Subject: Corded robotic pool cleaner, with caddy and control box

Hello,

We supply pool equipment to a large manufacturer that sells it under its own name. They want a new corded robotic cleaner for private pools, complete with control box and a wheeled caddy to store it on. It must clean floor, walls and waterline in pools up to 20 x 10 m. We expect 20,000 a year.

It is a premium product, but the price is reopened every year. Cost per unit therefore matters a good deal, and we would rather spend once at the start than on every unit.

In use:
- 25 m of cable; the box stands 3.5 m from the water.
- At least 15 m/min on the floor, and at least 18 m³/h through a clean filter.
- It must hold back 60 micron dust. In leaf season 150 micron is enough, and the owner should be able to choose.
- Room for 5 litres of debris, about 2.5 kg wet. The owner empties it without tools and without touching the dirt, and can change worn brushes at home.

The robot may be at most 530 mm long, 480 wide and 300 high, and weigh at most 12 kg dry, because one person lifts it out of the water. On its caddy, with cable and box, it must go under a 950 mm shelf.

The supply is 230 V mains, at most 150 W. Nothing that enters the water may carry more than 30 V DC. No finger, a child's included, may reach the pump's moving parts. Everything lives in chlorinated water or beside it, in full sun and in air up to 40 °C.

Please tell us plainly where you fall short.

Regards,
Purchasing and product management

The designer's answer:

**What the wall asks**

The wall decides this machine, so I start there. A robot of about 10 kg has to be nearly weightless under water, and something must press it to the tiles. The pump can do both jobs: it draws water through the filter and throws it out at the back, and the reaction pushes the wheels down.

I size the pump for 20 m³/h. That is 5.6 kg/s, and it leaves between the outlet's slats at about 1.45 m/s, so the reaction is 5.6 x 1.45 = 8 N. The jet's direction matters. I take a grip coefficient of 0.6, and 7 N of weight left under water.

- Straight up: 8 N presses on the wall but nothing helps the climb. Holding still needs a grip of 7 / 8 = 0.88, so it slides.
- 55° from upright, along the pump's own axis: climbing is easy. Reversing on the floor is not, because the jet pushes forward with 6.6 N against a grip of 0.6 x (7 + 4.6) = 7 N.
- 35° from upright: 6.6 N presses and 4.6 N helps. Holding on the wall needs (7 - 4.6) / 6.6 = 0.36, and reversing still works.

I take 35°. The pump leans 55° so that it fits under the deck, and slats in the outlet turn the jet by 20°.

The 7 N has to be built in. Six foam blocks under the lid, in the nose, along the sides and at the tail displace about 1.2 litres, or some 11 N of lift. Without them the robot would be about 18 N heavy and would never hold.

**Wheels, gears and brushes**

With rear drive only, the front wheels meet the wall and stay there: they are pushed against it but get no lift. So all four wheels drive. Tracks would also do it, but they add two belts that collect sand. For the same reason I link front and rear by gears rather than a toothed belt, which a pebble can throw off.

Each 190 mm wheel has an internal ring gear of 82 teeth, module 2, driven by a pinion of 14. Gears of 24, 34 and 24 teeth carry the motion forward, which gives the 250 mm wheelbase. A second pinion in each front ring turns that side's brush at 28 x 82 / 14 = 164 rpm. The brush tips run at 0.86 m/s over a floor that passes at 0.28 m/s, so they scrub.

Torque for one side:
- I allow 0.3 N m at the brush, which is 0.3 x 5.86 = 1.8 N m at the wheel.
- Water drag at full speed is about 0.5 x 1000 x 0.43 x 0.27 x 0.28² = 4.6 N, or 0.2 N m a side.
- I design for 3 N m. That is 3 / 5.86 = 0.51 N m at a gearmotor rated 0.9 N m.

The motor's current limit allows a peak of 8 N m at the wheel, or 1.37 N m in a pinion shaft. On two flats 7.5 mm long and 6.2 mm wide this presses the acetal hub with 3 x 1370 / (2 x 7.5 x 3.08²) = 29 MPa, against a yield of about 65 MPa. The gearmotor's loose shaft bears only on the edges of its flats; that pressure is still to be worked out. Nylon gears would swell in water and bind. Each wheel runs on two 6902 ball bearings on a glass-filled nylon stub.

**One dry room**

Three separately sealed motors would need three housings and more wet cables. I put both gearmotors, the pump motor and the board in one block of glass-filled polypropylene. It has one gasket, three shaft seals and two plugs, and it can be leak-tested before it goes into the chassis. The gearmotor's shaft floats by 0.2 mm in its gear, so the gear's side load stays off motor and seal.

The pump draws 2.7 A and each gearmotor 0.9 A, 4.5 A in all. At 30 V that is 135 W, and 144 W from the mains through a supply of 94 % efficiency. The cable's two cores of 1.5 mm² have 0.58 ohm over 25 m out and back, so 27.4 V reaches the robot. The cable has a foamed jacket so that it floats, and a swivel against twist. A sensor block in the nose reports depth and attitude.

**Getting the dirt out**

A basket emptied from below drips on the owner's feet, so the canister lifts out of the top by a folding handle. A push button lets its front cover swing down, and the dirt falls out. For two grades of filter I could supply two baskets to swap, but one would always be lying about. I nest them: the inner filter has 150 micron mesh and works alone, and the outer one has 60 micron mesh and clips over it.

Water enters through a slot 245 mm wide and passes a mouth of 24 x 196 mm at 1.2 m/s. A flap keeps the dirt in when the pump stops. A wall under the lid stands 0.2 mm over the hatch's rim, and suction draws it shut. Trapped air leaves through a valve in the lid, and water through two flaps in the floor.

**Made 20,000 times a year**

At this volume tools pay for themselves, so nearly everything is injection moulded. I repeat pieces where I can: four identical wheels, four stubs, six pinions, and one hub cap that also fits the caddy's wheels. Left and right side panels need a tool each.

The robot's outer skin is mostly ASA for the sun, and the chassis is glass-filled polypropylene. Moulding asks for draft, even walls and holes that slides can reach. Mesh and flat flaps are die-cut. Shafts are turned from 5/16 inch stainless bar, so only their ends, grooves and flats need work. Motors, seals, bearings, plugs, power supply and screws are bought.

The caddy is a moulded base on two wheels and a bent steel tube of 31.75 mm. The robot stands on it nose up at 70°, which takes less floor than lying flat and lets it drain. Its rear wheels sit in trays, and a rest on the tube cups the support between its brushes.

**Assembly and service**

The block is built and closed first, then screwed into the chassis. Gears, canister, and shell with lid follow. The cables are then plugged in through the side walls, and brushes, side panels, pinions and wheels close the sides. The outlet grille comes last, and the brush mats are wrapped on. Each mat hooks into a groove, so the owner changes it in place. A wheel comes off after its cap and one screw.

**Check against the brief**

- Size: met, 467 x 427 x 268 mm against 530 x 480 x 300.
- Dry mass: met, 10.2 kg against 12.
- Height on the caddy: met, 848 mm against 950.
- Reach: met with the box halfway along a long side, where the far corner is 16.8 m away plus depth. From the middle of a short side it is 24 m plus depth, so the cable is too short where the pool is deeper than 1 m. Either the manual prescribes the long side or the cable grows: the buyer must choose.
- Floor speed: 16.7 m/min forwards. Backwards the wheels begin to slip near 15 m/min at a grip of 0.6. To be tested; if they slip, it must turn round instead of backing.
- Walls and waterline: to be tested. Drag slows the climb to about 10 m/min, and a clogged filter weakens the jet that holds the robot on. At the waterline 0.6 x 6.6 + 4.6 - 7 = 1.6 N of grip is left, which is gone once 0.16 litres of robot stand out of the water. The nose's volume there must be worked out, and the jet strengthened to suit.
- Flow: designed for 20 m³/h, to be tested. The finger guard narrows the pump's inlet, so the water passes its bars at about 1.7 m/s.
- Filter grades: missed. The meshes are 150 and 60 micron, but the canister's joints have no gaskets, and their play lets dirt of both grades past: 0.2 mm on the intake, 0.3 mm at the cover's catch and 0.1 mm at the outer filter's clips. A soft lip in each joint must close this, and a dust test prove it.
- Debris: missed. The basket holds about 2.8 litres and its cover 1.6, so 4.4 instead of 5. A canister 20 mm taller adds 4.3 x 0.2 = 0.9 litres; the lid must rise with it, to 268 + 20 = 288 mm. Carrying 2.5 kg by the folding handle is to be tested.
- Emptying and brushes without tools: met, as latch, handle, button and the mats' hooks need only hands.
- Without touching the dirt: met for leaves and sand, which fall out of the inner filter. Missed for fine dust, which stays between the two filters: the owner has to unclip the outer one and rinse it. A separate 60 micron basket, emptied like the other, would cure it, but one of the two would then be lying about: is it worth that and its price to the buyer?
- Voltage: missed, as 30 V nominal leaves no margin. The supply's tolerance, and what the motors feed back when they brake, are to be tested. The motor board must clamp what comes back, and the supply must be set under 30 V by its own full tolerance plus the clamp's; the pump's speed then needs a new sum.
- Power: not shown. The sum gives 144 W at work and 147 W at the peak, but leaves out the key board's own draw. With all three motors at their own current limits the robot would draw 7.8 A, or 7.8 x 30 / 0.94 = 249 W from the mains. So the motor board holds the total at 4.6 A, or 4.6 x 30 / 0.94 = 147 W, easing the wheels before the pump. Beside the pump's 2.7 A that leaves the wheels 1.9 A, just over the 1.8 A they are rated for. The 94 % is only the supply's rating, so the draw from the mains is to be measured; above 150 W the 4.6 A must come down.
- Fingers: missed for the youngest. The gaps stop the test finger of 8.6 mm for children over three, but not the 5.6 mm one for younger children (IEC 61032). Slats and bars must leave less than that, and flow and jet need a new sum. Outlet gaps are at most 7.4 mm. At the pump's inlet, which is within reach once the canister is out, bars of 2.8 mm stand 10.3 mm apart and leave 10.3 - 2.8 = 7.5 mm. Beside the four posts the gap is 12.5 - 4.0 - 1.4 = 7.1 mm; with the circle of bars turned by half a step it would be 9.1 mm. A finger could also slide up the pump motor's housing and pass inside the bars' ends, where there is room for 10 mm between two of them. A plate on top of the housing closes this. Its hollows hold the bars' ends, which would otherwise bend aside, with 0.2 mm of play: 7.5 + 2 x 0.2 = 7.9 mm at most. How far the bars give under a push is to be tested.
- Heat at 40 °C: I estimate 18 K of rise in the closed, fanless box, without the sun on it. That must be added, and the result held against the supply's derating. To be tested.
- Chlorine: to be tested. The two small springs and the caddy's axle are stainless 316, as 304 may pit.
- Sun: to be tested. ASA stands it; the caddy's polypropylene and the control box's PC-ABS would not in their plain grades, so I specify UV-stabilised ones. The polycarbonate of window and sensor lens needs one too; the model has none yet.
- Price: not costed.

Other weak spots are still open. The gears run flooded, so sand will wear them; a run in sandy water must show whether they need a shield. The canister's handle, forced beyond its stop, can bend the edge that holds the cover's catch, which must be stiffened. The caddy may tip while the robot is being lifted off, which needs a trial with the cable on its hook. Its front foot must stand further forward; how far, a tipping sum has to show.

Still missing from the model below:
- Release waits for: supply and clamp, finger gaps, jet at the waterline, pressure at the gearmotor's shaft, caddy foot, canister lips and catch edge, taller canister, UV-stabilised polycarbonate, and the buyer's answers on the box's place and the separate fine basket.

design.py (build123d, millimetres) builds the pieces and their assembly, and ends with product, the parts list, where each made piece names the folder of its shop programs. Its other words: bodies: what moves as one, the first standing still; joins: how the copies of a body hold; joints: a tree, each at 0 in the pose drawn; stops: copies that meet at the end of a range; couples: gears, screws, belts and cables; springs: their two ends; cables: drawn only; order: each copy with the way it comes from, and how far; show: about six seconds of the product at work; yearly: how many are made in a year; spec: the ratings, loads, sizes and flows of such a product; drives: what moves each axis; tools: tool points with their payload. Part 1 of 4:

FILE: design.py
"""Four-wheel-drive pool cleaner with a two-stage mesh filter, stored nose up on its caddy with control box and cable."""
import math
from functools import cache

from build123d import *


# The robot's frame: X forward, Y left, Z up, zero on the ground under the rear axle.
LEAN = 70  # nose up on the caddy
PARKED = (200, 131)  # the rear axle on the caddy: from the caddy's axle, over the floor
WALL = 2.8
DRAFT = 0.7
SIDES = (1, -1)
CORD_D, LEAD_D = 10, 4  # the floating cable, and the sensor lead
LID_GAP = 0.2  # under the lid's sealing wall and its ribs; suction draws it shut

# Thread-forming screws: pilot hole, clearance hole, boss
PILOT, CLEAR, BOSS = 2.8, 3.9, 7.5  # 3.5 mm
SMALL_PILOT, SMALL_CLEAR, SMALL_BOSS = 2.3, 3.2, 6  # 2.9 mm
BIG_PILOT, BIG_CLEAR = 3.9, 5.3  # 4.8 mm
AXLE_PILOT, AXLE_WASHER_T = 5.3, 1.6  # 6.3 mm

# Wheels; their own z runs outward from the inner face
WHEEL_R, WHEEL_W, WHEELBASE = 95, 46, 250
FRONT_Y, REAR_Y = 157, 167  # inner faces
DRUM_R, DRUM_TOP = 87.5, 41
WEB = (31, 34)
COVER = (DRUM_TOP, 45)
HUB_R = 16.8
BEARING_BORE, BEARING_D, BEARING_W = 15, 28, 7  # 6902
BEARING_SEATS = (9, 27)
STUB_END = BEARING_SEATS[1] + BEARING_W
SPOKES = 5
KEY_RIB = [(26, 10.5), (70.5, 11.5), (58.5, 37), (44, 51.5), (32.5, 50.5), (15, 37.5), (13, 17), (15.2, 17), (17.1, 36.3), (33.3, 48.4), (43.1, 49.2), (56.6, 35.8), (65.5, 16.8), (26, 16)]
RIB_POCKET = [(28, 12.1), (65, 12.8), (63.5, 15.2), (28, 14.6)]
SPOKE_WINDOW = [(22, 8.5, 1.5), (75, 8.5, 1.5), (63, 41, 50), (45, 59, 14), (29, 54, 8), (11.5, 39, 6), (10, 19, 1.5)]
LUGS, LUG_DEPTH = 22, 2.6
TYRE_BORE = DRUM_R - 2.2  # as moulded; it is stretched on
CAP_D, CAP_SEAT = 31, 25
STUB_FLANGE, STUB_CIRCLE = 4, 15.5
FRONT_TURN, REAR_TURN = 110, 86

# Gear train, flooded; module 2, 20 degrees
MODULE, FACE, BACKLASH = 2, 12, 0.3
RING_TEETH, PINION_TEETH, TRANSFER_TEETH, IDLER_TEETH = 82, 14, 24, 34
RING_CENTRES = MODULE * (RING_TEETH - PINION_TEETH) / 2
MOTOR_ANGLE, BRUSH_ANGLE = -10, -43  # of the pinions, seen from their wheel's axle
GEAR_Y = 135
SHAFT_D, BAR_D, SHAFT_BORE = 8, 7.938, 7.85  # motor shafts, 5/16 inch bright bar, and what is pressed on them
SHAFT_FLAT, SEAT_L = 2.5, 7.5  # two flats, from the axis; the length on which a hub grips
SHAFT_FLOAT = 0.2  # all round the gearmotor's shaft, in the motor gear's socket
JOURNAL_D, IDLER_PIN = 14, 12
PINION_Z = 2  # from the wheel's inner face
SHAFT_LENGTH, SHAFT_IN_GEAR, SHAFT_OUTER_FLAT = 44, 17, 15
SHAFT_CHAMFER = 0.5
CLIP_T, CLIP_WIDTH, CLIP_LAND = 0.7, 0.8, 1.2  # DIN 6799: the clip, its groove
PINION_GROOVE, SHAFT_GROOVE = 4.96, 6  # DIN 6799 sizes 5 and 6; one lies within the flats and one beyond them, so each clip grips a full round
SHAFT_INNER_FLAT = SHAFT_IN_GEAR - CLIP_WIDTH - CLIP_LAND
GROOVES = {PINION_GROOVE: SHAFT_OUTER_FLAT - FACE, SHAFT_GROOVE: SHAFT_LENGTH - SHAFT_IN_GEAR + CLIP_WIDTH}  # their far flanks from the outer end: beyond the pinion, behind the bush
IDLER_END = GEAR_Y + FACE - 3.8  # the idler's screw and washer lie sunk in its face
BUSH_D, BUSH_L = 10, 7.5
BUSH_IN = 8.8  # the seats of the bushes in the side panels, from the wheel's inner face

# Brushes
BRUSH_R, BRUSH_Y = 50, (8, 128)  # the vanes bend 1.4 on the floor
CORE_R, VANES = 30, 20
CORE_FLAT = 3  # two flats, from the axis
CORE_CHANNEL = [(23.5, 5, 0.8), (CORE_R - 0.8, 3.5), (CORE_R + 4, 3.5)]  # a dovetail for the ends of the brush
BRUSH_PIN_D, BRUSH_PIN_L = 6, 6.5
SUPPORT_R, SUPPORT_W = 36, 10
SUPPORT_SCREWS = (56, 84)
BRUSH_SHAFT_Y = 0.5
BRUSH_SHAFT_L = FRONT_Y + PINION_Z + SHAFT_OUTER_FLAT - BRUSH_SHAFT_Y
CORE_HUB, CORE_END = (BRUSH_Y[0] - 1.7, 52), 128.9
BRUSH_SHAFT_FLAT = CORE_HUB[1] - BRUSH_SHAFT_Y

# Chassis
CHASSIS_Y, FLOOR_Z, FLOOR_T, WAIST_Z = 133, 24, 3, 135
FRONT_WALL_X, WALL_LEAN = 246, 0.01
INTAKE_X, INTAKE_W, INTAKE_TOP = (186, 216), 245, 42
CHEEK = [(240, FLOOR_Z), (322, FLOOR_Z, 22), (322, 70, 10), (306, 112, 12), (262, 118, 10), (240, 130)]
GUIDE_TOP = 115
MOUTH = [(188, -98, 6), (212, -98, 6), (212, 98, 6), (188, 98, 6)]  # between funnel and canister
SKIRT_SCREWS = [(170, y) for y in (-95, 0, 95)]
SKIRT = [(162, FLOOR_Z), (185, FLOOR_Z), (185, 20), (180, 7), (178.5, 7.5), (181.2, 19.5), (180, 21), (162, 21)]
DRAIN_X, DRAIN_Y, DRAIN_PITCH = 34, 70, 40
DRAIN_SCREWS = [(DRAIN_X, s * DRAIN_Y + k * DRAIN_PITCH / 2) for s in SIDES for k in SIDES]
SHELL_SCREW, SHELL_SEAT, BRACKET_T = (254, 118), 186, 4
PANEL_PEGS = [(28, 206), (150, 196)]  # they pin the shell to the chassis
PANEL_SCREWS = [((10, 165), REAR_Y), ((222, 156), FRONT_Y)]  # behind the wheels
SHELL_GAP = 0.3  # over the chassis' rim; what leaks here is lost to the intake
CORD_HOLE, CORD_HOLE_X = 22, 4  # it passes a plug; in the side walls it lies so far ahead of the block's sockets
SHELF, SHELF_Z = [(34, 158.5), (84, 158.5), (114, 149.3), (234, 149.3)], (122.2, 125)  # keeps the cables off the gears
CLAMP_AT, CLAMP_PITCH, CLAMP_T, CLAMP_BITE = (241.5, 131), 19, 3.5, 1  # anchors the floating cable
CLAMP_Y = CHASSIS_Y + CORD_D + 0.2

# Floats that leave it 7 N heavy under water, so that it climbs walls
SIDE_FLOAT, SIDE_FLOAT_T = [(-33, 144, 4), (236, 144, 4), (236, 167, 4), (190, 181, 60), (100, 188, 100), (-33, 189, 4)], 15.4
TAIL_FLOAT, TAIL_FLOAT_Y = [(-62, 142, 4), (16, 142, 4), (16, 224.9, 4), (-38, 224.9, 4), (-62, 191, 10)], (95.9, 130)
NOSE_FLOAT_Y, NOSE_FLOAT_Z, NOSE_FLOAT_X = 111.5, (94, 179), (264, 274)

# Shell: the nose from its foot to the deck, in the middle and at the edge
NOSE_MIDDLE = [(344, 130), (343, 150), (335, 170), (320, 187), (297, 198), (262, 203), (234, 205)]  # brushes and tyres meet a wall first
NOSE_EDGE = [(326, 130), (322, 146), (312, 162), (296, 177), (277, 189), (255, 198), (234, 203)]
DECK = [(173, 215), (120, 224), (70, 227.6), (20, 228)]
DECK_Z, SHELL_Y = 228, 139
SHELL_HEM = [(365, 75), (305, 75), (290, 165), (230, 182), (100, 190), (-35, 197), (-50, WAIST_Z), (-130, WAIST_Z)]
HATCH = [(241, 28, 2), (232, 31, 2), (232, 127, 10), (14, 127, 10)]
RIM, RIM_H = HATCH[:3] + [(-35, HATCH[-1][1], 12)], 3.5  # round the hatch and the hinge arms' slots
RECESS = [(331, 0, 250), (319, 84, 12), (262, 98, 12)]
RECESS_FLOOR, CORD_ENTRY = 150, (299, -52)
LENS = [(287, 130, 3), (293, 107, 3), (326, 93, 3), (313, 121, 8)]
SENSOR_FLOOR, SENSOR_EARS, SENSOR_SEAT = 134, [(273, 110), (272, 125)], 170
SENSOR_POST, SENSOR_BOARD_Z, POTTING_T = (294, 118), 146, 2.8
SENSOR_LEAD, SENSOR_PORT = (304, 118), (312, 107)
BLANK_SCREW, BLANK_SEAT = (301, -114), 171

# Side panels
PANEL_Y = SHELL_Y + 0.3
PANEL = [(326, 22, 24), (328, 80, 60), (324, 138, 40), (309, 164, 60), (283, 185, 60), (256, 197, 60), (173, 215, 300), (120, 224, 300), (70, DECK_Z, 300),
         (-41, DECK_Z, 4), (-62, 203, 10), (-67, 169, 10), (-60, 130, 40), (-18, 34, 20), (74, 32, 200), (177, 23, 200)]
PANEL_CREASES = [(340, 95, 112, 128), (300, 140, 160, 176), (250, 160, 184, 202), (190, 176, 200, 215), (130, 184, 211, 226), (60, 186, 214, 231), (-10, 186, 214, 231), (-80, 186, 214, 231)]
MOCK_VENT, MOCK_VANE = [(195, 181, 2), (166, 151, 5), (138, 169, 4), (135, 182, 3)], [(178, 164.5), (179, 166.5), (139, 173.5), (138, 171.5)]
PANEL_FIN, PANEL_SILL = [(166, 92), (166, 114), (114, 149), (98, 136)], [(60, -10), (170, -10), (158, 53), (60, 55)]
FLARE_FOOT = [(-90, 0), (174, 0), (174, 108), (69, 234), (-90, 234)]
FLARE_TOP = [(-90, 0), (112, 0), (112, 98), (42, 182), (-90, 182)]

# Lid: at each X the crown's height, then Y and Z of the roof's edge, the flank's foot and the shoulder, then the edge's height
LID_ROWS = [(286, 209, 92, 205, 104, 203, 132, 198, 193), (266, 222, 82, 217, 96, 213, 129, 205, 198), (240, 233, 68, 229, 84, 223, 125, 213, 203),
            (200, 241, 56, 238, 72, 233, 120, 225, 213), (150, 247, 56, 245, 70, 242, 116, 236, 224), (105, 251, 65, 248, 78, 246, 112, 243, 230),
            (70, 257, 70, 254, 84, 249, 108, 248, 229), (38, 265, 66, 263, 88, 251, 106, 250, 229), (5, 268, 61, 266, 88, 251, 104, 250, 229),
            (-25, 265, 57, 263, 86, 250, 102, 249, 228), (-50, 252, 54, 250, 84, 245, 102, 244, 228)]
LID_PLAN = [(291, 0, 320), (257, 137, 5), (120, 137, 40), (60, 150, 12), (-41, 137, 5), (-46, 56, 30)]
LID_T, LID_OPENS = 3, 90
SEAL_WALL, SEAL_WALL_T = [(239, 28.6, 1)] + RIM[1:], 2  # it stands on the shell's rim
HOLD_DOWN_Y, GUSSET_Y = 48, 95
WINDOW = [(150, 38, 8), (162, 66, 10), (187, 112, 3), (82, 108, 3), (73, 66, 30)]
WINDOW_SCREWS = [(171, 58, 229), (67, 97, 235)]  # X, Y and seat
TRIM = [(92, 111, 2), (64, 137, 3), (-35, 129, 2), (-35, 109, 2)]
TRIM_SCREWS = [(48, 118, 235.5), (-14, 116, 235)]
VENT_X, VENTS, LOUVRES = 60, 13, 9
HINGE_AT, HINGE_PIN, HINGE_PIN_L = (-55, 188), 6, 60
ARM_Y, ARM_W, ARM_SEAT, ARM_SCREWS = 84, 16, 240, (19, 43)
ARM_FOOT, ARM_SLOT_X, NECK_R = 8.5, -20, (54.5, 68)
HINGE_PIN_Y = 69.8  # its inner end; it lies captive between a rib and the chassis' wall
FLOAT_X, FLOAT_SIZE, FLOAT_Z = 2, (40, 104, 25), 234
CRADLE_TOP, CRADLE_SCREW = 250, (24, 63)
VENT_BOX = (33, 67, 55.5)  # under the air vent: from, to and half width
VENT_FLAP_X, VENT_FLAP_Y, VENT_FLAP_T = (25, 56), 49, 1
VENT_PEGS, VENT_PEG_HOLE = [(29.5, -30), (29.5, 30)], 3
LATCH_PIVOT, LATCH_W, LATCH_PIN, LATCH_TRAVEL = (244, 220), 46, 4, 12
LATCH_SCREW, LATCH_STOP_Z = (248.6, 30), 214
LATCH_WING = 27.2  # the hook's half width; it closes the notch in the rim
LATCH_SEAT = LATCH_PIVOT[1] - LATCH_PIN / 2 - 0.2
SPRING_X, SPRING_Z, SPRING_D, SPRING_WIRE = 229, (221.5, 231.5), 7, 0.7

# Canister: the outer basket's bottom at each X, and its half width and top at both ends
BASKET = [(175, 45), (129, 46), (125, 105), (20, 175)]
BASKET_Y, BASKET_TOP, BASKET_R = (117, 112), (208, 205), 11
BASKET_RIBS, WINDOW_Y, MESH_LAP = (-56, 0, 56), 98, 3
TOP_WINDOW, SLOPE_WINDOW, FLOOR_WINDOW = (34, 166), (36, 116), (141, 166)
SIDE_WINDOW = [(166, 62, 4), (166, 191, 4), (44, 189, 3), (135, 124, 10), (142, 62, 4)]
OUTER_FRAME, INNER_FRAME, MESH_T = (0, 2.2), (4, 6), 0.4
CANISTER_X, CANISTER_Y, CANISTER_Z = (180, 224), 121, (INTAKE_TOP, 210)
FLANGE_T, CLIP_Z = 2.5, 165
INNER_FLANGE, OUTER_FLANGE = CANISTER_X[0] - FLANGE_T, CANISTER_X[0] - 2 * FLANGE_T
PEG_Z, COVER_T = 60, 2.4
VISOR, VISOR_T = [(240, 209), (180, 221.5)], 4
BUTTON_X, BUTTON_D = 203, 32
CATCH_FOOT, CATCH_TRAVEL, CATCH_Y, CATCH_Z = 211.8, 2, 8.5, (217, 219.2)
CATCH_SPRING_X, CATCH_SPRING_Z, CATCH_SPRING_D, CATCH_SPRING_WIRE = 200, (CATCH_FOOT - CATCH_TRAVEL, 215.4), 8, 0.5
LOCATOR_TIP, LOCATOR_Y, LOCATOR_Z, LOCATOR_PLAY = 175, (23, 31), (216, 218.5), 0.2  # the visor's tabs in the keeper
BAIL_AT, BAIL_Y, BAIL_OPENS = (173.8, 217), 66, 75  # the D handle's hinge
DOOR_AT, DOOR_Y, DOOR_HANGS, DOOR_OPENS = (INNER_FLANGE + 1.2, 37.5), 96, 162, 200.6  # the cover's hinge, where it hangs plumb, and its stop
PIVOT_D, PIVOT_L, KNUCKLE_R = 3, 16, 3.7
LUG_W, KNUCKLE_W, HINGE_PLAY = 4, 8, 0.3
CANISTER_LIFT = 400
VISOR_SCREW, FLAP_PEGS, FLAP_HOLE = (193, 60), (-70, 0, 70), 3.5

# Motor block; its own z is the pump's axis and zero is the joint face
PUMP_TILT = 55  # from upright, rearward
BLOCK_X, BLOCK_Y, BLOCK_H, BLOCK_WALL = 37.5, 109, 47, 3.5
TOWER_Y, TOWER_H = 46, 146
FLANGE_W, FLANGE_H, COVER_DEPTH = 9.5, 4.4, 18.5
GASKET_D, GROOVE_W, GROOVE_DEPTH = 3, 3.7, 2.35
GROOVE_INSET = 2.2  # of the groove's inner wall, from the housing's outside
MOTOR_Z, MOTOR_Y = 22, 98  # the gearmotors' axis and face
MOUNT_T, MOUNT_X, MOUNT_SEAT = 3.5, 27, 26
BLOCK_MOUNT, END_SCREW_X = (28, 38), 19.4
SOCKET_Z, SOCKET_THREAD = 100, 16  # power on the right, sensor lead on the left
WET_PLUG = (5, 54)  # from the tower's wall
SACHET_AT, SACHET = (28.7, 56.5, 28), (9, 20, 30)
BOARD_PLUGS = {"cable": (23, -28), "left": (0, 6), "right": (0, -6), "pump": (-22, 0), "sensor": (23, 28)}
BOARD_SIZE, BOARD_Z, BOARD_HOLES, BOARD_T = (58, 160), -11.5, (24, 74), 1.6
SEAL_D, SEAL_W = 22, 7  # rotary shaft seal 8 x 22 x 7
SEAL_Y = BLOCK_Y + 1  # the floors of the drive seals' seats
PILOT_D, PUMP_SPIGOT, SLEEVE_Y = 14, 26, 127.5  # they centre the motors on their seals, and the block on the gear train
CRUSH_RIBS, CRUSH_D, CRUSH_ROOM, CRUSH_BITE = 6, 2, 0.25, 0.02  # round each motor's pilot; they give as the moulding shrinks
GEARBOX_D, GEARBOX_L, CAN_L, GEARBOX_SHAFT, GEARBOX_PCD, GEARBOX_BOSS = 36, 30, 50, 30, 28, 22
PUMP_FACE, PUMP_D, PUMP_L, PUMP_EARS = 132.5, 58, 82, (22, 27)
PROPELLER_Z, PROPELLER_H, PROPELLER_R, BLADES, BLADE_SWEEP, BLADE_RISE = 165, 20, 39.7, 3, 90, 11  # 20 m3/h at 0.05 bar, 0.2 N m and 2550 rpm
PROPELLER_FLAT = 3  # two flats, from the axis
PUMP_CAP, PUMP_SHAFT = 6, PROPELLER_Z + PROPELLER_H - 3 - PUMP_FACE
DUCT_Z, DUCT_R, DUCT_POSTS = 166, 41, (29, 39)
GUARD_R, GUARD_BARS, GUARD_D, GUARD_PLATE_T = 45.8, 28, 2.8, 2.2  # round the duct's mouth, and the plate under the bars
TAIL_Z, GRILLE_T, GRILLE_SCREWS = 193, 3, (20, 51)
JET_TURN, SLATS, SLAT_PITCH = 20, 9, 9  # the jet leaves 35 degrees from upright: 6.6 N onto floor or wall, 4.6 N forward
OUTLET_EAR = (-6, 200)

# Caddy: x from its axle, z over the floor
CADDY_R, CADDY_RIM, CADDY_W, CADDY_Y = 89, 67, 36, 187
CADDY_FACE = 13  # of the wheel's dish, from its middle
CADDY_HUB = (-CADDY_W / 2 + 2, 5)
AXLE_D, AXLE_L = 12.7, 404
TUBE_D, TUBE_WALL, TUBE_BEND_R = 31.75, 1.5, 70
SOCKET_R = TUBE_D / 2 + 3.8
HANDLE_FLOOR = -TUBE_D / 2
TUBE_KNEE, TUBE_LEAN, TUBE_RISE = (-29, 468), 11, 40
TUBE_LOWER, TUBE_UPPER = 398, 294  # from the knee to each end
SOCKET_DEPTH, SOCKET_BOLT, REST_PIN = 66, 53, 319  # up the tube from its foot
REST_PIN_D, REST_BORE = 6, 6.2  # the spring pin grips the tube
HANDLE_AT = 140  # from the knee to the handle's lower end
HANDLE_BOLT, HOOK_KEY, HOOK_SCREW = 35, 126, 146  # from there
NUT_SEAT = 19
POD = [(112, -30, 12), (116, 58, 18), (135, 74, 40), (190, 82, 200), (266, 65, 120), (304, 37, 24), (322, -30, 12)]
BASE_POST = (303, 149, 80)
NECK_Z, DECK_TOP = 115, 35
BASE_HEM = [(-60, 82), (5, 62), (66, 19), (122, 18), (140, 4), (277, 8), (289, -5.8, 9), (300, 12), (322, 20), (380, 20)]  # with the foot
BASE_RIB_T, BASE_RIB_Z = 2, 20  # the lower edges of the ribs under deck and trays
BASE_RIBS_X, BASE_RIBS_Y = range(134, 300, 50), range(80, 140, 25)
HANDLE_BACK = [(212, 672, 100), (217, 745, 300), (211, 800, 50), (160, 844, 30), (146.6, 848)]
HANDLE_FRONT = [(144, 860), (144, 809), (180, 787, 30), (189, 730, 200), (182, 671, 30), (66, 574), (99, 535)]
HANDLE_PLAN = [(536, 24, 1), (578, 26, 40), (662, 82, 40), (705, 93, 100), (848, 101, 22)]
HANDLE_WINDOW = [(690, 64, 22), (815, 73, 14)]
GRIP_X, GRIP_SCREW = 144, (60, 830)
HOOK = [(236, 622, 60), (290, 640, 50), (318, 703, 5), (305, 708, 5), (282, 664, 22), (218, 658)]
HOOK_W = 30
BRACKET_Z = (22, 25)
BOX_X, BOX_Y, BOX_Z, BOX_SEAM, BOX_DRAFT = (-12, 164), 112, (33, 123), 79, 9
BOX_ENDS = {1: (-7, 150), -1: (2, 138)}  # of the top and of the bottom
BAND_GAP, BAND_H = 1.5, 8
BOX_FEET = [(x, y) for x in (36, 104) for y in (76, -76)]
BOX_SCREWS, BOX_JOINT = [(x, y) for x in (22, 118) for y in (88, -88)], 95
SUPPLY_X = 70
SUPPLY_HOLES, SUPPLY_Z = [(SUPPLY_X + x, y) for x in (-32, 32) for y in (-58, 58)], 45
KEYS, KEY_BOARD_Z = [(96, y) for y in (-40, 0, 40)], 110
KEY_PLUGS = [(86, -52), (66, -52)]  # under the key board: supply in, cable out
KEY_BOARD_HOLES = [(x, y) for x in (50, 110) for y in (-56, 56)]
BOX_SEAT, SEAL_ROOM = BOX_JOINT - 4, 1.15  # the screws' heads, and the depth for their O-rings of 1.5
SWITCH_H, KEY_GAP = 5, 0.4
SOCKET_AT, PORTS, PORT_FLAT = (46, 57), {-1: 20, 1: SOCKET_THREAD}, 0.8  # the cable's socket and the mains inlet; a flat keeps each from turning
DIMPLE_AT = (76, 51)
COIL_LAYERS = (7, 7, 7)  # turns on the hook: 25 m
SWIVEL_L = 44


def polar(r, angle):
    return r * math.cos(math.radians(angle)), r * math.sin(math.radians(angle))


def slope(angle):
    return math.tan(math.radians(angle))


def facing(point, way):
    """The plane at point that looks along way."""
    return Plane(point, z_dir=way)


def axial(centre, y, side, angle=0):
    """On an axis across the robot: z runs outward, x stands at angle from forward toward up."""
    c, s = polar(1, angle)
    return Plane((centre[0], side * y, centre[1]), x_dir=(c, 0, s), z_dir=(0, side, 0))


REAR_AXLE, FRONT_AXLE = Vector(0, WHEEL_R), Vector(WHEELBASE, WHEEL_R)
REAR, FRONT = tuple(REAR_AXLE)[:2], tuple(FRONT_AXLE)[:2]
MOTOR_AXIS = tuple(REAR_AXLE + polar(RING_CENTRES, MOTOR_ANGLE))[:2]
TRANSFER_AXIS = tuple(FRONT_AXLE + polar(RING_CENTRES, 180 - MOTOR_ANGLE))[:2]
IDLER_AXIS = (WHEELBASE / 2, MOTOR_AXIS[1])
BRUSH_AXIS = tuple(FRONT_AXLE + polar(RING_CENTRES, BRUSH_ANGLE))[:2]
AXLES = ((FRONT, FRONT_Y), (REAR, REAR_Y))

UP, DOWN = (0, 0, 1), (0, 0, -1)
SIDE = Plane.XZ  # side profiles: x, z; its own z runs to -Y
ROBOT = Pos(PARKED[0], 0, PARKED[1]) * Rot(0, LEAN, 0) * Rot(0, 0, 180) * Pos(0, 0, -WHEEL_R)
BLOCK = Pos(MOTOR_AXIS[0], 0, MOTOR_AXIS[1]) * Rot(0, -PUMP_TILT, 0) * Pos(0, 0, -MOTOR_Z)
HINGE = Pos(HINGE_AT[0], 0, HINGE_AT[1])
MAST = Pos(TUBE_KNEE[0], 0, TUBE_KNEE[1]) * Rot(0, -TUBE_LEAN, 0) * Pos(0, 0, -TUBE_LOWER)
HEAD = Pos(TUBE_KNEE[0], 0, TUBE_KNEE[1]) * Rot(0, -TUBE_RISE, 0) * Pos(HANDLE_AT, 0, 0)


def at(place, *point):
    return tuple((place * Pos(*point)).position)


def seen_from(place, corners):
    """A side profile in the coordinates of place."""
    return [(*at(place.inverse(), c[0], 0, c[1])[::2], *c[2:]) for c in corners]


def both(half):
    """A symmetric outline from its half."""
    return half + [(c[0], -c[1], *c[2:]) for c in reversed(half) if c[1]]


def mirrored(places):
    return [(x, s * y, *rest) for x, y, *rest in places for s in SIDES]


def oblong(x0, x1, y0, y1, r=0):
    return [(x0, y0, r), (x1, y0, r), (x1, y1, r), (x0, y1, r)]


def corners_of(x, y):
    return [(i * x, j * y) for i in SIDES for j in SIDES]


SHELL_PLAN = both([(370, SHELL_Y, 0), (-66, SHELL_Y, 6), (-106, 68, 20)])
BUSHES = [(TRANSFER_AXIS, FRONT_Y), (BRUSH_AXIS, FRONT_Y), (MOTOR_AXIS, REAR_Y)]  # in the side panels
DRAIN_FLAP, DRAIN_T = oblong(-44, 8, -29, 29, 5), 2
VENT_FLAP = oblong(*VENT_FLAP_X, -VENT_FLAP_Y, VENT_FLAP_Y, 3)
CORD_PORT = (at(BLOCK, 0, 0, SOCKET_Z + 1)[0] + CORD_HOLE_X, at(BLOCK, 0, 0, SOCKET_Z + 1)[2])
CLAMP_SCREWS = [(CLAMP_AT[0], CLAMP_AT[1] + s * CLAMP_PITCH / 2) for s in SIDES]
SPRING_STOP = SPRING_Z[0] + (LATCH_PIVOT[0] - SPRING_X + 2) * slope(LATCH_TRAVEL) + 0.05
FLOAT_PLAN = oblong(FLOAT_X - FLOAT_SIZE[0] / 2, FLOAT_X + FLOAT_SIZE[0] / 2, -FLOAT_SIZE[1] / 2, FLOAT_SIZE[1] / 2, 5)
BLOCK_SCREWS = [(s * (BLOCK_X + 5.5), y) for s in SIDES for y in (-100, -50, 0, 50, 100)] + corners_of(END_SCREW_X, BLOCK_Y + 5.5)
ON_MAST = Plane(MAST)
BOX_PLAN = oblong(*BOX_X, -BOX_Y, BOX_Y, 36)


def outline(corners, inset=0.0, plane=Plane.XY):
    """The sketch through corners (x, y, radius), drawn in by inset."""
    if sum(a[0] * b[1] - a[1] * b[0] for a, b in zip(corners, corners[1:] + corners[:1])) < 0:
        corners = corners[::-1]
    points, bends = [Vector(*c[:2]) for c in corners], []
    for k, p in enumerate(points):
        a, b = (p - points[k - 1]).normalized(), (points[(k + 1) % len(points)] - p).normalized()
        turn = math.atan2(a.cross(b).Z, a.dot(b))
        inward = Vector(0, 0, 1).cross(a + b).normalized()
        p, r = p + inward * (inset / math.cos(turn / 2)), corners[k][2] if len(corners[k]) > 2 else 0
        r = max(r - math.copysign(1, turn) * inset, 0.3) if r else 0
        reach = r * math.tan(abs(turn) / 2)
        bends.append([p - a * reach, p + inward * math.copysign(r / math.cos(turn / 2) - r, turn), p + b * reach] if r else [p])
    edges = []
    for bend, following in zip(bends, bends[1:] + bends[:1]):
        if len(bend) > 1:
            edges.append(Edge.make_three_point_arc(*bend))
        edges.append(Edge.make_line(bend[-1], following[0]))
    return plane.location * Face(Wire(edges))


def ruled(*sketches):
    """A loft with straight flanks; those that are flat become true planes."""
    faces = Solid.make_loft([s.outer_wire() for s in sketches], ruled=True).faces()
    return Solid(Shell([Face(f.outer_wire()) if f.geom_type == GeomType.BSPLINE and f.is_planar else f for f in faces]))


def prism(corners, z0, z1, inset=0.0, draft=DRAFT, plane=Plane.XY):
    """A drafted extrusion, narrowing from z0 to z1."""
    if not draft:
        return Solid.extrude(outline(corners, inset, plane.offset(z0)), plane.z_dir * (z1 - z0))
    return ruled(outline(corners, inset, plane.offset(z0)), outline(corners, inset + abs(z1 - z0) * slope(draft), plane.offset(z1)))


def across(corners, half, inset=0.0):
    """A side profile, extruded to both sides."""
    return prism(corners, -half, half, inset, 0, SIDE)


def ridge(corners, half, inset=0.0, draft=DRAFT, plane=SIDE):
    """A profile, extruded to both sides of its parting with draft."""
    return ruled(*(outline(corners, inset + abs(z) * slope(draft), plane.offset(z)) for z in (-half, 0, half)))


def boss(tip, way, length, d=BOSS):
    """A drafted post, from its tip along way to its root."""
    return Solid.make_cone(d / 2, d / 2 + length * slope(DRAFT), length, facing(tip, way))


def bore(mouth, way, depth, d):
    return Solid.make_cylinder(d / 2, depth, facing(mouth, way))


def pilot(mouth, way, depth, d=PILOT):
    """A drafted hole for a thread-forming screw."""
    return Solid.make_cone(d / 2 + 0.06, d / 2 + 0.06 - depth * slope(DRAFT), depth, facing(mouth, way))


def cut(*tools):
    add(list(tools), mode=Mode.SUBTRACT)


def keep(tool):
    add(tool, mode=Mode.INTERSECT)


def common(first, *others):
    for other in others:
        first = Compound((first & other).solids())
    return first


def lifted(solid, dz):
    return Pos(0, 0, dz) * solid


def depth_to(solid, point, way=UP):
    """How far the solid's last face lies from point along way."""
    return max((p - Vector(point)).dot(Vector(way)) for p, _ in solid.find_intersection_points(Axis(point, way)))


def turned(profile, plane=Plane.XY):
    """A profile (r, z, radius), revolved about the plane's normal."""
    return plane.location * Solid.revolve(outline(profile, 0, Plane.XZ), 360, Axis.Z)


def screw_bosses(places, way, length, depth=None, d=BOSS, hole=PILOT):
    """Bosses with their pilot holes; places are their tips."""
    add([boss(p, way, length, d) for p in places])
    cut(*[pilot(p, way, depth or length - 0.5, hole) for p in places])


def posts(places, d=BOSS):
    """Posts that rise from their places into the wall above."""
    return [boss(p, UP, 45, d) for p in places]


def pilots(top, places, d=PILOT):
    """Their pilot holes, which end under the top of top."""
    return [pilot(p, UP, depth_to(top, p) - 0.8, d) for p in places]


def cups(places, d=BOSS):
    """Posts round a room that takes a boss or a screw's head; places are its floors."""
    return posts([(x, y, seat - 2) for x, y, seat in places], d + 4.4)


def cup_rooms(places, d=BOSS, hole=CLEAR):
    return [turned([(0, -3), (hole / 2, -3), (hole / 2, 0), (d / 2 + 0.25, 0), (d / 2 + 0.25 + 45 * slope(DRAFT), 45), (0, 45)], facing(p, UP)) for p in places]


def rail(points, *closing):
    """A spline through points that lie one behind the other along X, and the lines that close it."""
    rest = [points[-1], *closing, points[0]]
    return Wire([Edge.make_spline(points, parameters=[points[0][0] - p[0] for p in points]), *(Edge.make_line(a, b) for a, b in zip(rest, rest[1:]))])


def soften(solid, r, way=UP, under=70):
    """Rounds the rim of the faces that look along way."""
    top = [f for f in solid.faces() if f.normal_at().get_angle(Vector(way)) < under]
    edges = [e for f in top for e in f.edges()]
    return solid.fillet(r, [e for e in edges if edges.count(e) == 1])


def flat_bore(stations, d=SHAFT_BORE, flat=SHAFT_FLAT - 0.04):
    """The room for a shaft with two flats; at each station (z, relief) it is so much wider all round."""
    round_part = turned([(0, stations[0][0]), *((d / 2 + relief, z) for z, relief in stations), (0, stations[-1][0])])
    return round_part.cut(*[across([*((s * (flat + relief), z) for z, relief in stations), (s * d, stations[-1][0]), (s * d, stations[0][0])], d) for s in SIDES])


def two_flats(flat, z0, z1):
    """What is milled from a shaft."""
    return [prism(oblong(s * flat, s * SHAFT_D, -SHAFT_D, SHAFT_D), z0, z1, draft=0) for s in SIDES]


def drafted_seat(z0, s0, s1, z1):
    """Stations of a bore that grips from s0 to s1, and widens to its mouths."""
    return [(z0, (s0 - z0) * slope(DRAFT))] * (z0 < s0) + [(s0, 0), (s1, 0)] + [(z1, (z1 - s1) * slope(DRAFT))] * (z1 > s1)


def involute(teeth, z, tip, root, thicker):
    """Involute teeth of the train's module, one on +x: tip and root are radii, thicker is added to each flank."""
    pitch = MODULE * teeth / 2
    base = pitch * math.cos(math.radians(20))
    roll = lambda r: math.tan(math.acos(base / r)) - math.acos(base / r)
    half = lambda r: math.degrees(math.pi / 2 / teeth + roll(pitch) - roll(max(r, base)) + thicker / r)
    foot, edges = max(base, root), []
    for k in range(teeth):
        point = lambda r, way, k=k: (*polar(r, 360 * k / teeth + way * half(r)), z)
        edges += [Edge.make_three_point_arc(point(foot, -1), point(pitch, -1), point(tip, -1)), Edge.make_line(point(tip, -1), point(tip, 1)),
                  Edge.make_three_point_arc(point(tip, 1), point(pitch, 1), point(foot, 1))]
        floor = [point(foot, 1), point(root, 1), point(root, -1, k + 1), point(foot, -1, k + 1)] if root < base else [point(root, 1), point(root, -1, k + 1)]
        edges += [Edge.make_line(a, b) for a, b in zip(floor, floor[1:])]
    return Wire(edges)


def toothed(teeth, z0, z1, addendum=1.0, dedendum=1.25, thicker=-BACKLASH / 2):
    """A moulded gear's body, drafted from z0 to z1."""
    pitch, lost = MODULE * teeth / 2, abs(z1 - z0) * slope(0.6)
    return Solid.make_loft([involute(teeth, z, pitch + addendum * MODULE - i, pitch - dedendum * MODULE - i, thicker - i) for z, i in ((z0, 0), (z1, lost))], ruled=True)


# ---------------------------------------------------------------- Body

def tail_x(z, inset=0.0):
    """Where the tail's face, square to the pump's axis, passes the height z."""
    x0, _, z0 = at(BLOCK, 0, 0, TAIL_Z - inset)
    return x0 + (z - z0) / slope(PUMP_TILT)


@cache
def hull(inset=0.0):
    """All under the nose, the deck and the tail."""
    middle = NOSE_MIDDLE + DECK
    along = [sum(math.dist(a, b) for a, b in zip(middle[:k], middle[1:])) for k in range(len(middle))]

    def section(nose, y):
        line = [Vector(*p) for p in [(nose[0][0] + 2, 60)] + nose + DECK + [(0, DECK_Z)]]
        moved = [p + Vector(0, 0, 1).cross(b - a).normalized() * inset for a, p, b in zip(line, line[1:], line[2:])]
        curve = [Vector(p.X, y, p.Y) for p in moved]
        rest = [curve[-1], (tail_x(DECK_Z - inset, inset), y, DECK_Z - inset), (tail_x(110, inset), y, 110), (-130, y, 10), (curve[0].X + 3.4, y, 10), curve[0]]
        return Wire([Edge.make_spline(curve, [(-0.04, 0, 1), (-1, 0, 0)], parameters=along, scale=False), *(Edge.make_line(a, b) for a, b in zip(rest, rest[1:]))])
    return Solid.make_loft([section(NOSE_EDGE, -142), section(NOSE_MIDDLE, 0), section(NOSE_EDGE, 142)])


def shell_body(inset):
    return common(hull(inset), prism(SHELL_PLAN, 70, 240, inset, 0.6))


def under_shell(rise=0.0):
    """All below the shell's hem and in the arch over the brushes."""
    hem = across(SHELL_HEM + [(-130, -50), (365, -50)], 200, -rise)
    arch = prism(both([(119, 128, 30), (0, 133, 0)]), 309, 400, -rise, 0, Plane((0, 0, 0), x_dir=UP, z_dir=(1, 0, 0)))
    return hem.fuse(arch)


def handle_recess(inset=0.0):
    """The hollow behind the handle bar, with a ledge at the back."""
    upper = prism(both(RECESS), 215, 182 + inset, inset, 4)
    lower = prism(both(RECESS[:2] + [(274, 94, 12)]), 215, RECESS_FLOOR + inset, inset + 0.6, 4)
    return upper.fuse(lower)


def shell_windows():
    """The hatch with the slots of the hinge arms, and the opening for the pump's duct."""
    slots = [oblong(ARM_SLOT_X, HATCH[-1][0] + 3, s * ARM_Y - ARM_W / 2 - 0.5, s * ARM_Y + ARM_W / 2 + 0.5, 1) for s in SIDES]
    return [prism(both(HATCH), 240, 192), *(prism(c, 240, DECK_Z - 6, draft=0.6) for c in slots), prism(oblong(-100.5, -45.5, -60, 60, 6), 230, 130, draft=0.6)]


def hinge_cheeks():
    """Under the deck, a cheek on each side of each arm, and a rib before the inner end of its pin."""
    hx, hz = HINGE_AT
    side = across([(hx - 24, hz + 10), (hx - 7, hz - 8.5, 5), (hx + 8, hz - 8.5, 8), (11, DECK_Z - 10), (11, 240), (hx - 24, 240)], 110)
    ribs = [(ARM_Y + k * (ARM_W / 2 + 2.3), 10) for k in SIDES] + [(HINGE_PIN_Y - 1.5, hx + 8)]
    return [common(prism(oblong(hx - 26, end, s * y - 1.6, s * y + 1.6), DECK_Z, hz - 10, draft=0.55), side) for y, end in ribs for s in SIDES]


def make_shell():
    screws, ears, blank = mirrored([(*SHELL_SCREW, SHELL_SEAT)]), [(x, y, SENSOR_SEAT) for x, y in SENSOR_EARS], [(*BLANK_SCREW, BLANK_SEAT)]
    with BuildPart() as shell:
        add(shell_body(0))
        add(common(prism(both(RIM), 192, 240, -3), hull(-RIM_H)))
        cut(prism(both([(HATCH[-1][0] - 3, RIM[-1][1], 3), RIM[-1]]), 240, DECK_Z))
        cut(shell_body(WALL).fuse(under_shell()).cut(handle_recess(-WALL), *posts(screws), *cups(blank, SMALL_BOSS), *posts(ears, SMALL_BOSS), *hinge_cheeks()))
        cut(handle_recess(), prism(LENS, 205, 150), prism(blank_outline(), 205, 150).cut(hull(1.5)), *shell_windows())
        cut(prism(oblong(296, 316, -34, 72, 8), RECESS_FLOOR + 1, RECESS_FLOOR - 4, draft=0), bore((*CORD_ENTRY, RECESS_FLOOR + 1), DOWN, 5, CORD_HOLE),  # drain, cable
            *pilots(hull(WALL / 2), screws), *cup_rooms(blank, SMALL_BOSS, SMALL_CLEAR), *pilots(hull(WALL / 2), ears, SMALL_PILOT),
            *[bore((x, s * y, z), (0, s, 0), SHELL_Y - y + 1, d) for (x, z), y, d in shell_holes() for s in SIDES])
    return shell.part


def shell_holes():
    """For the panels' pegs and the hinge pins: place, inner end, diameter."""
    return [(p, CHASSIS_Y + 0.5, BOSS) for p in PANEL_PEGS] + [(HINGE_AT, HINGE_PIN_Y + 0.7, HINGE_PIN - 0.08)]


def blank_outline():
    return [(x, -y, r) for x, y, r in LENS]


def make_sensor_blank():
    post = [(*BLANK_SCREW, BLANK_SEAT)]
    with BuildPart() as blank:
        add(prism(blank_outline(), 150, 205, 0.95))
        keep(hull(-0.3))
        cut(hull(1.3).cut(*posts(post, SMALL_BOSS)))
        cut(*pilots(hull(0.6), post, SMALL_PILOT))
    return blank.part


def make_sensor_lens():
    with BuildPart() as lens:
        add(common(prism(LENS, 150, 205, 0.9), hull(-1)))
        add(common(prism(LENS, 140, 205, -2.4), hull(WALL + 0.2)))  # flange under the shell
        cut(hull(WALL + 2), common(prism(LENS, 140, 205, 2.8), hull(1.2)))
        cut(prism(LENS, 205, 150, 5.5).cut(hull(-0.4)))  # sunk field over the lamp
    return lens.part


def make_sensor_block():
    with BuildPart() as block:
        add([prism(LENS, SENSOR_SEAT - 1.25, z, -3.3) for z in (SENSOR_FLOOR, 200)])
        with BuildSketch(Plane.XY.offset(SENSOR_SEAT)):
            add(outline([(268, 105, 4), (293, 104.5), (286, 130.5), (267, 130, 4)]))
        extrude(amount=-2.5)
        cut(prism(LENS, 200, SENSOR_FLOOR + 2, -1.1))
        keep(hull(WALL + 2))
        screw_bosses([(*SENSOR_POST, SENSOR_BOARD_Z)], DOWN, SENSOR_BOARD_Z - SENSOR_FLOOR - 1, 10, SMALL_BOSS, SMALL_PILOT)
        cut(*[bore((x, y, SENSOR_SEAT), DOWN, 3, SMALL_CLEAR) for x, y in SENSOR_EARS])
        cut(bore((*SENSOR_LEAD, SENSOR_FLOOR), UP, 3, LEAD_D + 0.2), bore((*SENSOR_PORT, SENSOR_FLOOR), UP, 3, 3.1))  # potted lead, pressure port
    return block.part


def make_potting():
    """Poured on the block's floor, it seals the lead and the pressure sensor. The board then slides down their wires, which are soldered from above and trimmed."""
    floor = SENSOR_FLOOR + 2
    with BuildPart() as potting:
        add(prism(LENS, floor + POTTING_T, floor, (200 - floor - POTTING_T) * slope(DRAFT) - 1.09))
        cut(*[bore((*p, floor), UP, POTTING_T, d) for p, d in ((SENSOR_POST, SMALL_BOSS + 0.26), (SENSOR_LEAD, LEAD_D), (SENSOR_PORT, 6))])
    return potting.part


def make_sensor_board():
    with BuildPart() as board:
        extrude(outline(LENS, 0.6), BOARD_T)
        cut(bore((*SENSOR_POST, 0), UP, BOARD_T, SMALL_CLEAR))
    return board.part


@cache
def panel_face():
    """All inboard of the left side panel's face."""
    face = FRONT_Y - STUB_FLANGE
    crease = lambda y, k, rise=0: rail([(row[0], y, row[k] + rise) for row in PANEL_CREASES], (PANEL_CREASES[-1][0], y, 5), (PANEL_CREASES[0][0], y, 5))
    flank = Solid.make_loft([crease(120, 3, 12), crease(face - 12, 3), crease(face - 4, 2), crease(face, 1)], ruled=True)
    level = lambda corners, y: outline(corners, 0, SIDE.offset(-y))
    flare = ruled(level(FLARE_FOOT, 125), level(FLARE_FOOT, 143), level(FLARE_TOP, REAR_Y - STUB_FLANGE))
    fin, sill = prism(PANEL_FIN, 1 - face, -face - 5, draft=50, plane=SIDE), prism(PANEL_SILL, 1 - face, -face - 3.5, draft=63, plane=SIDE)
    return flank.fuse(flare, fin, sill)


def panel_body(depth):
    return Pos(0, -depth, 0) * panel_face()


def panel_plan(inset):
    return prism(PANEL, -PANEL_Y + (inset > 0) * 5, -170, inset - (inset > 0) * 0.1, 1, SIDE)


def stub_screws(axle):
    return [(axle[0] + dx, axle[1] + dz) for dx, dz in (polar(STUB_CIRCLE, a) for a in (0, 120, 240))]


def panel_fixings():
    """The screws that pass a panel into the chassis, each with its wheel's inner face."""
    return [(p, y) for axle, y in AXLES for p in stub_screws(axle)] + PANEL_SCREWS

@cache
def make_side_panel_left():
    out, pegs = (0, 1, 0), [(x, inner_wall(z), z) for x, z in PANEL_PEGS]
    with BuildPart() as panel:
        add(common(panel_body(0), panel_plan(0)))
        add([boss((x, y + PINION_Z - 0.3, z), (0, -1, 0), STUB_FLANGE + PINION_Z + 1, 15) for (x, z), y in BUSHES])
        inside = [boss((x, y - BUSH_IN, z), out, 10, 15) for (x, z), y in BUSHES] + [boss(p, out, 30, BOSS - 0.5) for p in pegs]
        add([boss(p, out, PANEL_Y - p[1] + 1, BOSS - 0.5) for p in pegs])
        cut(common(panel_body(WALL), panel_plan(WALL)).cut(*inside))
        vent = prism(MOCK_VENT, -170, -140, draft=0, plane=SIDE).cut(panel_body(0.9), across(MOCK_VANE, 180))
        holes = [(axle, y, 18.2) for axle, y in AXLES] + [(p, y, CLEAR) for p, y in panel_fixings()] + [(p, y, BUSH_D) for p, y in BUSHES]
        cut(vent, *[bore((x, y - 10, z), out, 14, d) for (x, z), y, d in holes], *[pilot(p, out, depth_to(panel_body(WALL), p, out) - 1) for p in pegs])
    return panel.part


def make_side_panel_right():
    with BuildPart() as panel:
        add(mirror(make_side_panel_left(), Plane.XZ, mode=Mode.PRIVATE))
    return panel.part


def front_wall(z):
    return FRONT_WALL_X + (z - FLOOR_Z) * WALL_LEAN


def inner_wall(z):
    """Half the width inside the chassis."""
    return CHASSIS_Y - 4 + (z - FLOOR_Z) * WALL_LEAN


def tub_plan(z, inset, y):
    k = (z - FLOOR_Z) / (WAIST_Z - FLOOR_Z)
    return outline(both([(front_wall(z) - inset, y), (-15 - 49.5 * k + inset * 1.2, y), (-30 - 71.6 * k + inset * 1.2, 66.5)]), 0, Plane.XY.offset(z))


def tub_room(inset=FLOOR_T):
    spare = (FLOOR_T - inset) * 0.7
    lower = ruled(*(tub_plan(z, inset, inner_wall(z) + spare) for z in (FLOOR_Z + inset, WAIST_Z)))
    upper = ruled(*(outline(oblong(-160, front_wall(z) - inset, -inner_wall(z) - spare, inner_wall(z) + spare), 0, Plane.XY.offset(z)) for z in (WAIST_Z, 260)))
    return lower.fuse(upper)


def intake(inset=0.0):
    """The funnel from the suction slot up to the canister."""
    return ruled(outline(oblong(*INTAKE_X, -INTAKE_W / 2, INTAKE_W / 2, 6), inset, Plane.XY.offset(FLOOR_Z)),
                 outline(MOUTH, inset * 0.9, Plane.XY.offset(INTAKE_TOP)))


def between_cheeks():
    """The brushes' room between the chassis' cheeks."""
    return ruled(*(outline(oblong(front_wall(z), 400, -y, y), 0, Plane.XY.offset(z)) for z, y in ((10, CHASSIS_Y - 2.3), (240, CHASSIS_Y - 4.6))))


def block_screws():
    return [at(BLOCK, s * BLOCK_MOUNT[0], 0, BLOCK_MOUNT[1])[::2] for s in SIDES]


def make_chassis():
    sideways = lambda points, y: [((x, s * y, z), (0, -s, 0)) for x, z in points for s in SIDES]
    stubs = [(*p, face - STUB_FLANGE - WALL - CHASSIS_Y) for point, face in panel_fixings() for p in sideways([point], face - STUB_FLANGE - WALL)]
    stubs += [((x, -CLAMP_Y, z), (0, 1, 0), CLAMP_Y - CHASSIS_Y) for x, z in CLAMP_SCREWS]
    pins, under_floor = sideways([IDLER_AXIS], IDLER_END), [(x, y, FLOOR_Z + 13) for x, y in SKIRT_SCREWS + DRAIN_SCREWS]
    with BuildPart() as chassis:
        add(ruled(*(tub_plan(z, 0, CHASSIS_Y) for z in (FLOOR_Z, WAIST_Z))))
        add([common(across([(-64.5, WAIST_Z), (front_wall(WAIST_Z), WAIST_Z), (front_wall(235), 235), (-63, 235)], CHASSIS_Y), hull(WALL + SHELL_GAP)), across(CHEEK, CHASSIS_Y).cut(between_cheeks())])
        cut(tub_room().cut(intake(-FLOOR_T), *canister_guides(), *block_seats(), *[boss(p, DOWN, 12) for p in under_floor]))
        add([shell_bracket(*p) for p in mirrored([SHELL_SCREW])])
        add([boss(p, way, length + 0.5) for p, way, length in stubs] + [boss(p, way, IDLER_END - GEAR_Y + 1, IDLER_PIN - 0.6) for p, way in pins]
            + [boss(p, way, GEAR_Y - CHASSIS_Y + 0.3, 20) for p, way in sideways([IDLER_AXIS, MOTOR_AXIS, TRANSFER_AXIS], GEAR_Y - 0.2)])
        add([rib for s in SIDES for rib in (cable_shelf(s), *stub_webs(s))] + [clamp_tooth(CLAMP_AT[0], 0.5 - CHASSIS_Y, -CHASSIS_Y - CLAMP_BITE)])
        drains = [prism(oblong(-4, 22, s * DRAIN_Y + y - 4, s * DRAIN_Y + y + 4, 3.5), FLOOR_Z - 1, FLOOR_Z + 4, draft=0) for s in SIDES for y in (-18, -6, 6, 18)]
        cut(intake(), *drains, *[pilot((x, y, FLOOR_Z), UP, 13) for x, y, _ in under_floor], *chassis_holes(),
            *[pilot(*stub) for stub in stubs], *[pilot(p, way, 12.4, BIG_PILOT) for p, way in pins])
    return chassis.part


def shell_bracket(x, y):
    """A shelf between two gussets; the screw comes from below."""
    under = SHELL_SEAT - BRACKET_T
    gusset = across([(FRONT_WALL_X, SHELL_SEAT - 26), (x + 5.5, under - 2), (x + 5.5, SHELL_SEAT), (FRONT_WALL_X, SHELL_SEAT)], CHASSIS_Y)
    shelf = common(prism(oblong(FRONT_WALL_X - 1, x + 5, y - 7, y + 7), SHELL_SEAT, SHELL_SEAT - 30), gusset)
    return shelf.cut(prism(oblong(FRONT_WALL_X - 2, x + 8, y - 4.6, y + 4.6), under - 30, under), bore((x, y, under), UP, BRACKET_T, CLEAR))


def cable_shelf(side):
    plan = [(x, side * y) for x, y in [(SHELF[0][0], CHASSIS_Y - 1), *SHELF, (SHELF[-1][0], CHASSIS_Y - 1)]]
    rib = prism(oblong(SHELF[0][0] + 0.1, SHELF[-1][0] - 0.1, *SHELF_Z), -side * (CHASSIS_Y - 0.5), -side * REAR_Y, plane=SIDE)
    return common(rib, prism(plan, SHELF_Z[0] - 1, SHELF_Z[1] + 1, draft=0))


def stub_webs(side):
    """They tie the three posts of each stub axle into one tube."""
    root = -side * (CHASSIS_Y - 0.5)
    spans = [(stub_screws(axle), -side * (y - STUB_FLANGE - WALL - 1)) for axle, y in AXLES]
    return [prism(posts, root, tip, -1.3, plane=SIDE).cut(prism(posts, tip, root, 0.7, plane=SIDE)) for posts, tip in spans]


def clamp_tooth(x, y0, y1):
    """A rib across the cable, from its root at y0."""
    return prism(oblong(x - 1.3, x + 1.3, CLAMP_AT[1] - 5, CLAMP_AT[1] + 5), -y0, -y1, draft=20, plane=SIDE)


def make_cable_clamp():
    """Its two teeth bend the cable over a third on the chassis."""
    (x, z), half = CLAMP_AT, CLAMP_PITCH / 2 + 4.5
    with BuildPart() as clamp:
        add(prism(oblong(x - 5, x + 5, z - half, z + half, 3), CLAMP_Y, CLAMP_Y + CLAMP_T, draft=1, plane=SIDE))
        add([clamp_tooth(x + s * 3.4, -CLAMP_Y - 0.5, CLAMP_BITE - CLAMP_Y) for s in SIDES])
        cut(*[bore((x, -CLAMP_Y, z), (0, -1, 0), CLAMP_T, CLEAR) for x, z in CLAMP_SCREWS])
    return clamp.part


def block_seats():
    """On each side wall, two ribs make a V for the motor block's sleeve, in line with the motor gear's bearing."""
    x, z = MOTOR_AXIS
    return [prism(oblong(x + dx - 1.7, x + dx + 1.7, s * (BLOCK_Y + FLANGE_W + 1), s * CHASSIS_Y), FLOOR_Z + 1, z - 8.6, draft=0.55).cut(BLOCK * block_sleeve(s, 4)) for s in SIDES for dx in (-10, 10)]


def canister_guides():
    """Rails that the canister stands on, and ribs behind its flange and before its cover."""
    rails = [oblong(132, 180, y - 1.2, y + 1.2) for y in (-60, 60)]
    ribs = [oblong(OUTER_FLANGE - 3.4, OUTER_FLANGE + 0.15, s * (BASKET_Y[0] - 0.1), s * CHASSIS_Y) for s in SIDES]
    ribs += [oblong(CANISTER_X[1] + 3.85, FRONT_WALL_X, y - 1.8, y + 1.8) for y in (-55, 55)]
    return [prism(c, FLOOR_Z + 1, INTAKE_TOP) for c in rails] + [prism(c, FLOOR_Z + 1, GUIDE_TOP, draft=0.55) for c in ribs]


def side_holes():
    return [(MOTOR_AXIS, JOURNAL_D + 0.15), (TRANSFER_AXIS, JOURNAL_D + 0.15), (BRUSH_AXIS, SHAFT_D + 2), (CORD_PORT, CORD_HOLE)] + [(p, CLEAR) for p in block_screws()] + [(p, BOSS - 0.1) for p in PANEL_PEGS]


def chassis_holes():
    sides = [bore((x, s * (CHASSIS_Y + 3), z), (0, -s, 0), 8, d) for (x, z), d in side_holes() for s in SIDES]
    return sides + [bore((FRONT_WALL_X + 3, 0, z), (-1, 0, 0), 8, CLEAR) for z in SUPPORT_SCREWS]


def make_intake_skirt():
    with BuildPart() as skirt:
        add(across(SKIRT, INTAKE_W / 2))
        cut(*[bore((x, y, FLOOR_Z), DOWN, 4, CLEAR) for x, y in SKIRT_SCREWS])
    return skirt.part


def make_drain_flap():
    with BuildPart() as flap:
        extrude(outline(DRAIN_FLAP), DRAIN_T)
        with GridLocations(0, DRAIN_PITCH, 1, 2):
            Hole(2)
    return flap.part


def make_side_float():
    """Pushed over the bosses of the panel's screws; the panel shuts it in."""
    with BuildPart() as slab:
        add(ridge(SIDE_FLOAT, SIDE_FLOAT_T / 2, draft=1.5))
        cut(*[bore((x, -SIDE_FLOAT_T, z), (0, 1, 0), 2 * SIDE_FLOAT_T, BOSS - 0.5) for (x, z), _ in PANEL_SCREWS])
    return slab.part


def make_tail_float():
    """Fills the corner under the deck; the hinge pin passes through it."""
    thick = TAIL_FLOAT_Y[1] - TAIL_FLOAT_Y[0]
    with BuildPart() as slab:
        add(ridge(TAIL_FLOAT, thick / 2, draft=1.5))
        cut(bore((HINGE_AT[0], -thick, HINGE_AT[1]), (0, 1, 0), 2 * thick, HINGE_PIN - 0.5))
    return slab.part


def make_nose_float():
    """Stands on the centre support, squeezed between the chassis' brackets; the shell's handle recess shuts it in."""
    (low, top), wall = NOSE_FLOAT_Z, front_wall(NOSE_FLOAT_Z[1])
    with BuildPart() as slab:
        add(prism(oblong(-NOSE_FLOAT_Y, NOSE_FLOAT_Y, low, top, 4), wall, NOSE_FLOAT_X[0], draft=1.5, plane=Plane.YZ))
        add(prism(oblong(-80, 80, RECESS_FLOOR - 2, top - 1, 4), wall, NOSE_FLOAT_X[1], draft=1.5, plane=Plane.YZ))
    return slab.part


# ---------------------------------------------------------------- Lid

@cache
def roof():
    """All under the lid's top: a crown between two flanks of three facets each."""
    def line(points):
        return rail(points, (*points[-1][:2], 170), (*points[0][:2], 170))
    crown = line([(row[0], 0, row[1]) for row in LID_ROWS])
    left, right = ([line([(row[0], s * y, z) for row in LID_ROWS for y, z in [(*row[2:8], 156, row[8])[k:k + 2]]]) for k in (0, 2, 4, 6)] for s in SIDES)
    skins = [Shell.make_loft(left, ruled=True), Shell.make_loft(right, ruled=True), Shell.make_loft([left[0], crown, right[0]])]
    return Solid(Shell([face for skin in skins for face in skin.faces()] + [Face(left[-1]), Face(right[-1])])).fix()


def under_roof(depth):
    return lifted(roof(), -depth)


def lid_plan(inset):
    return prism(both(LID_PLAN), 185, 275, inset - 0.6)


def under_lid(rise=0.0):
    """All below the lid's rim, which follows the deck."""
    line = [(295, 200), (262, 203.7), (234, 205.7, 200)] + [(x, z + 1.3, 300) for x, z in DECK[:2]] + [(DECK[2][0], DECK_Z + 0.7, 300)] + [(-60, DECK_Z + 0.7)]
    return across(line + [(-60, 150), (295, 150)], 200, -rise)


def lid_wall(corners, z, thick):
    """A closed wall that hangs from the roof; at the height z it lies round corners."""
    return prism(corners, 275, z, -thick - (275 - z) * slope(0.55), 0.55).cut(prism(corners, z, 275, draft=0.55))


def sealing_walls():
    """The pump sucks from the whole hull: one wall closes it on the shell's rim, and bridges the latch; another boxes the air vent in."""
    (x0, x1, y), front = VENT_BOX, RIM[1][0] + 1
    latch = prism(oblong(230, 246, -LATCH_WING - 0.6, LATCH_WING + 0.6), 195, LATCH_PIVOT[1] + 2.7)
    flap = prism(oblong(x0 - 3, x0 + 4, -VENT_FLAP_Y - 0.3, VENT_FLAP_Y + 0.3), CRADLE_TOP - 1, CRADLE_TOP + 0.85 * VENT_FLAP_T, draft=0)
    rib = lambda x, y: prism(oblong(x, front, y - 1.4, y + 1.4), 245, 200, draft=0.55)
    hold_downs = [rib(196, s * HOLD_DOWN_Y).cut(under_visor(-LID_GAP)) for s in SIDES]  # they keep the canister on the intake
    gussets = [rib(218, s * GUSSET_Y).cut(across([(214, 226), (front + 2, 211), (front + 2, 190), (214, 190)], 130)) for s in SIDES]
    return [lid_wall(both(SEAL_WALL), 200, SEAL_WALL_T).cut(hull(-RIM_H - LID_GAP), latch), lid_wall(oblong(x0 + 2.2, x1 - 2.2, 2.2 - y, y - 2.2, 2), CRADLE_TOP, SEAL_WALL_T).cut(flap), *hold_downs, *gussets]
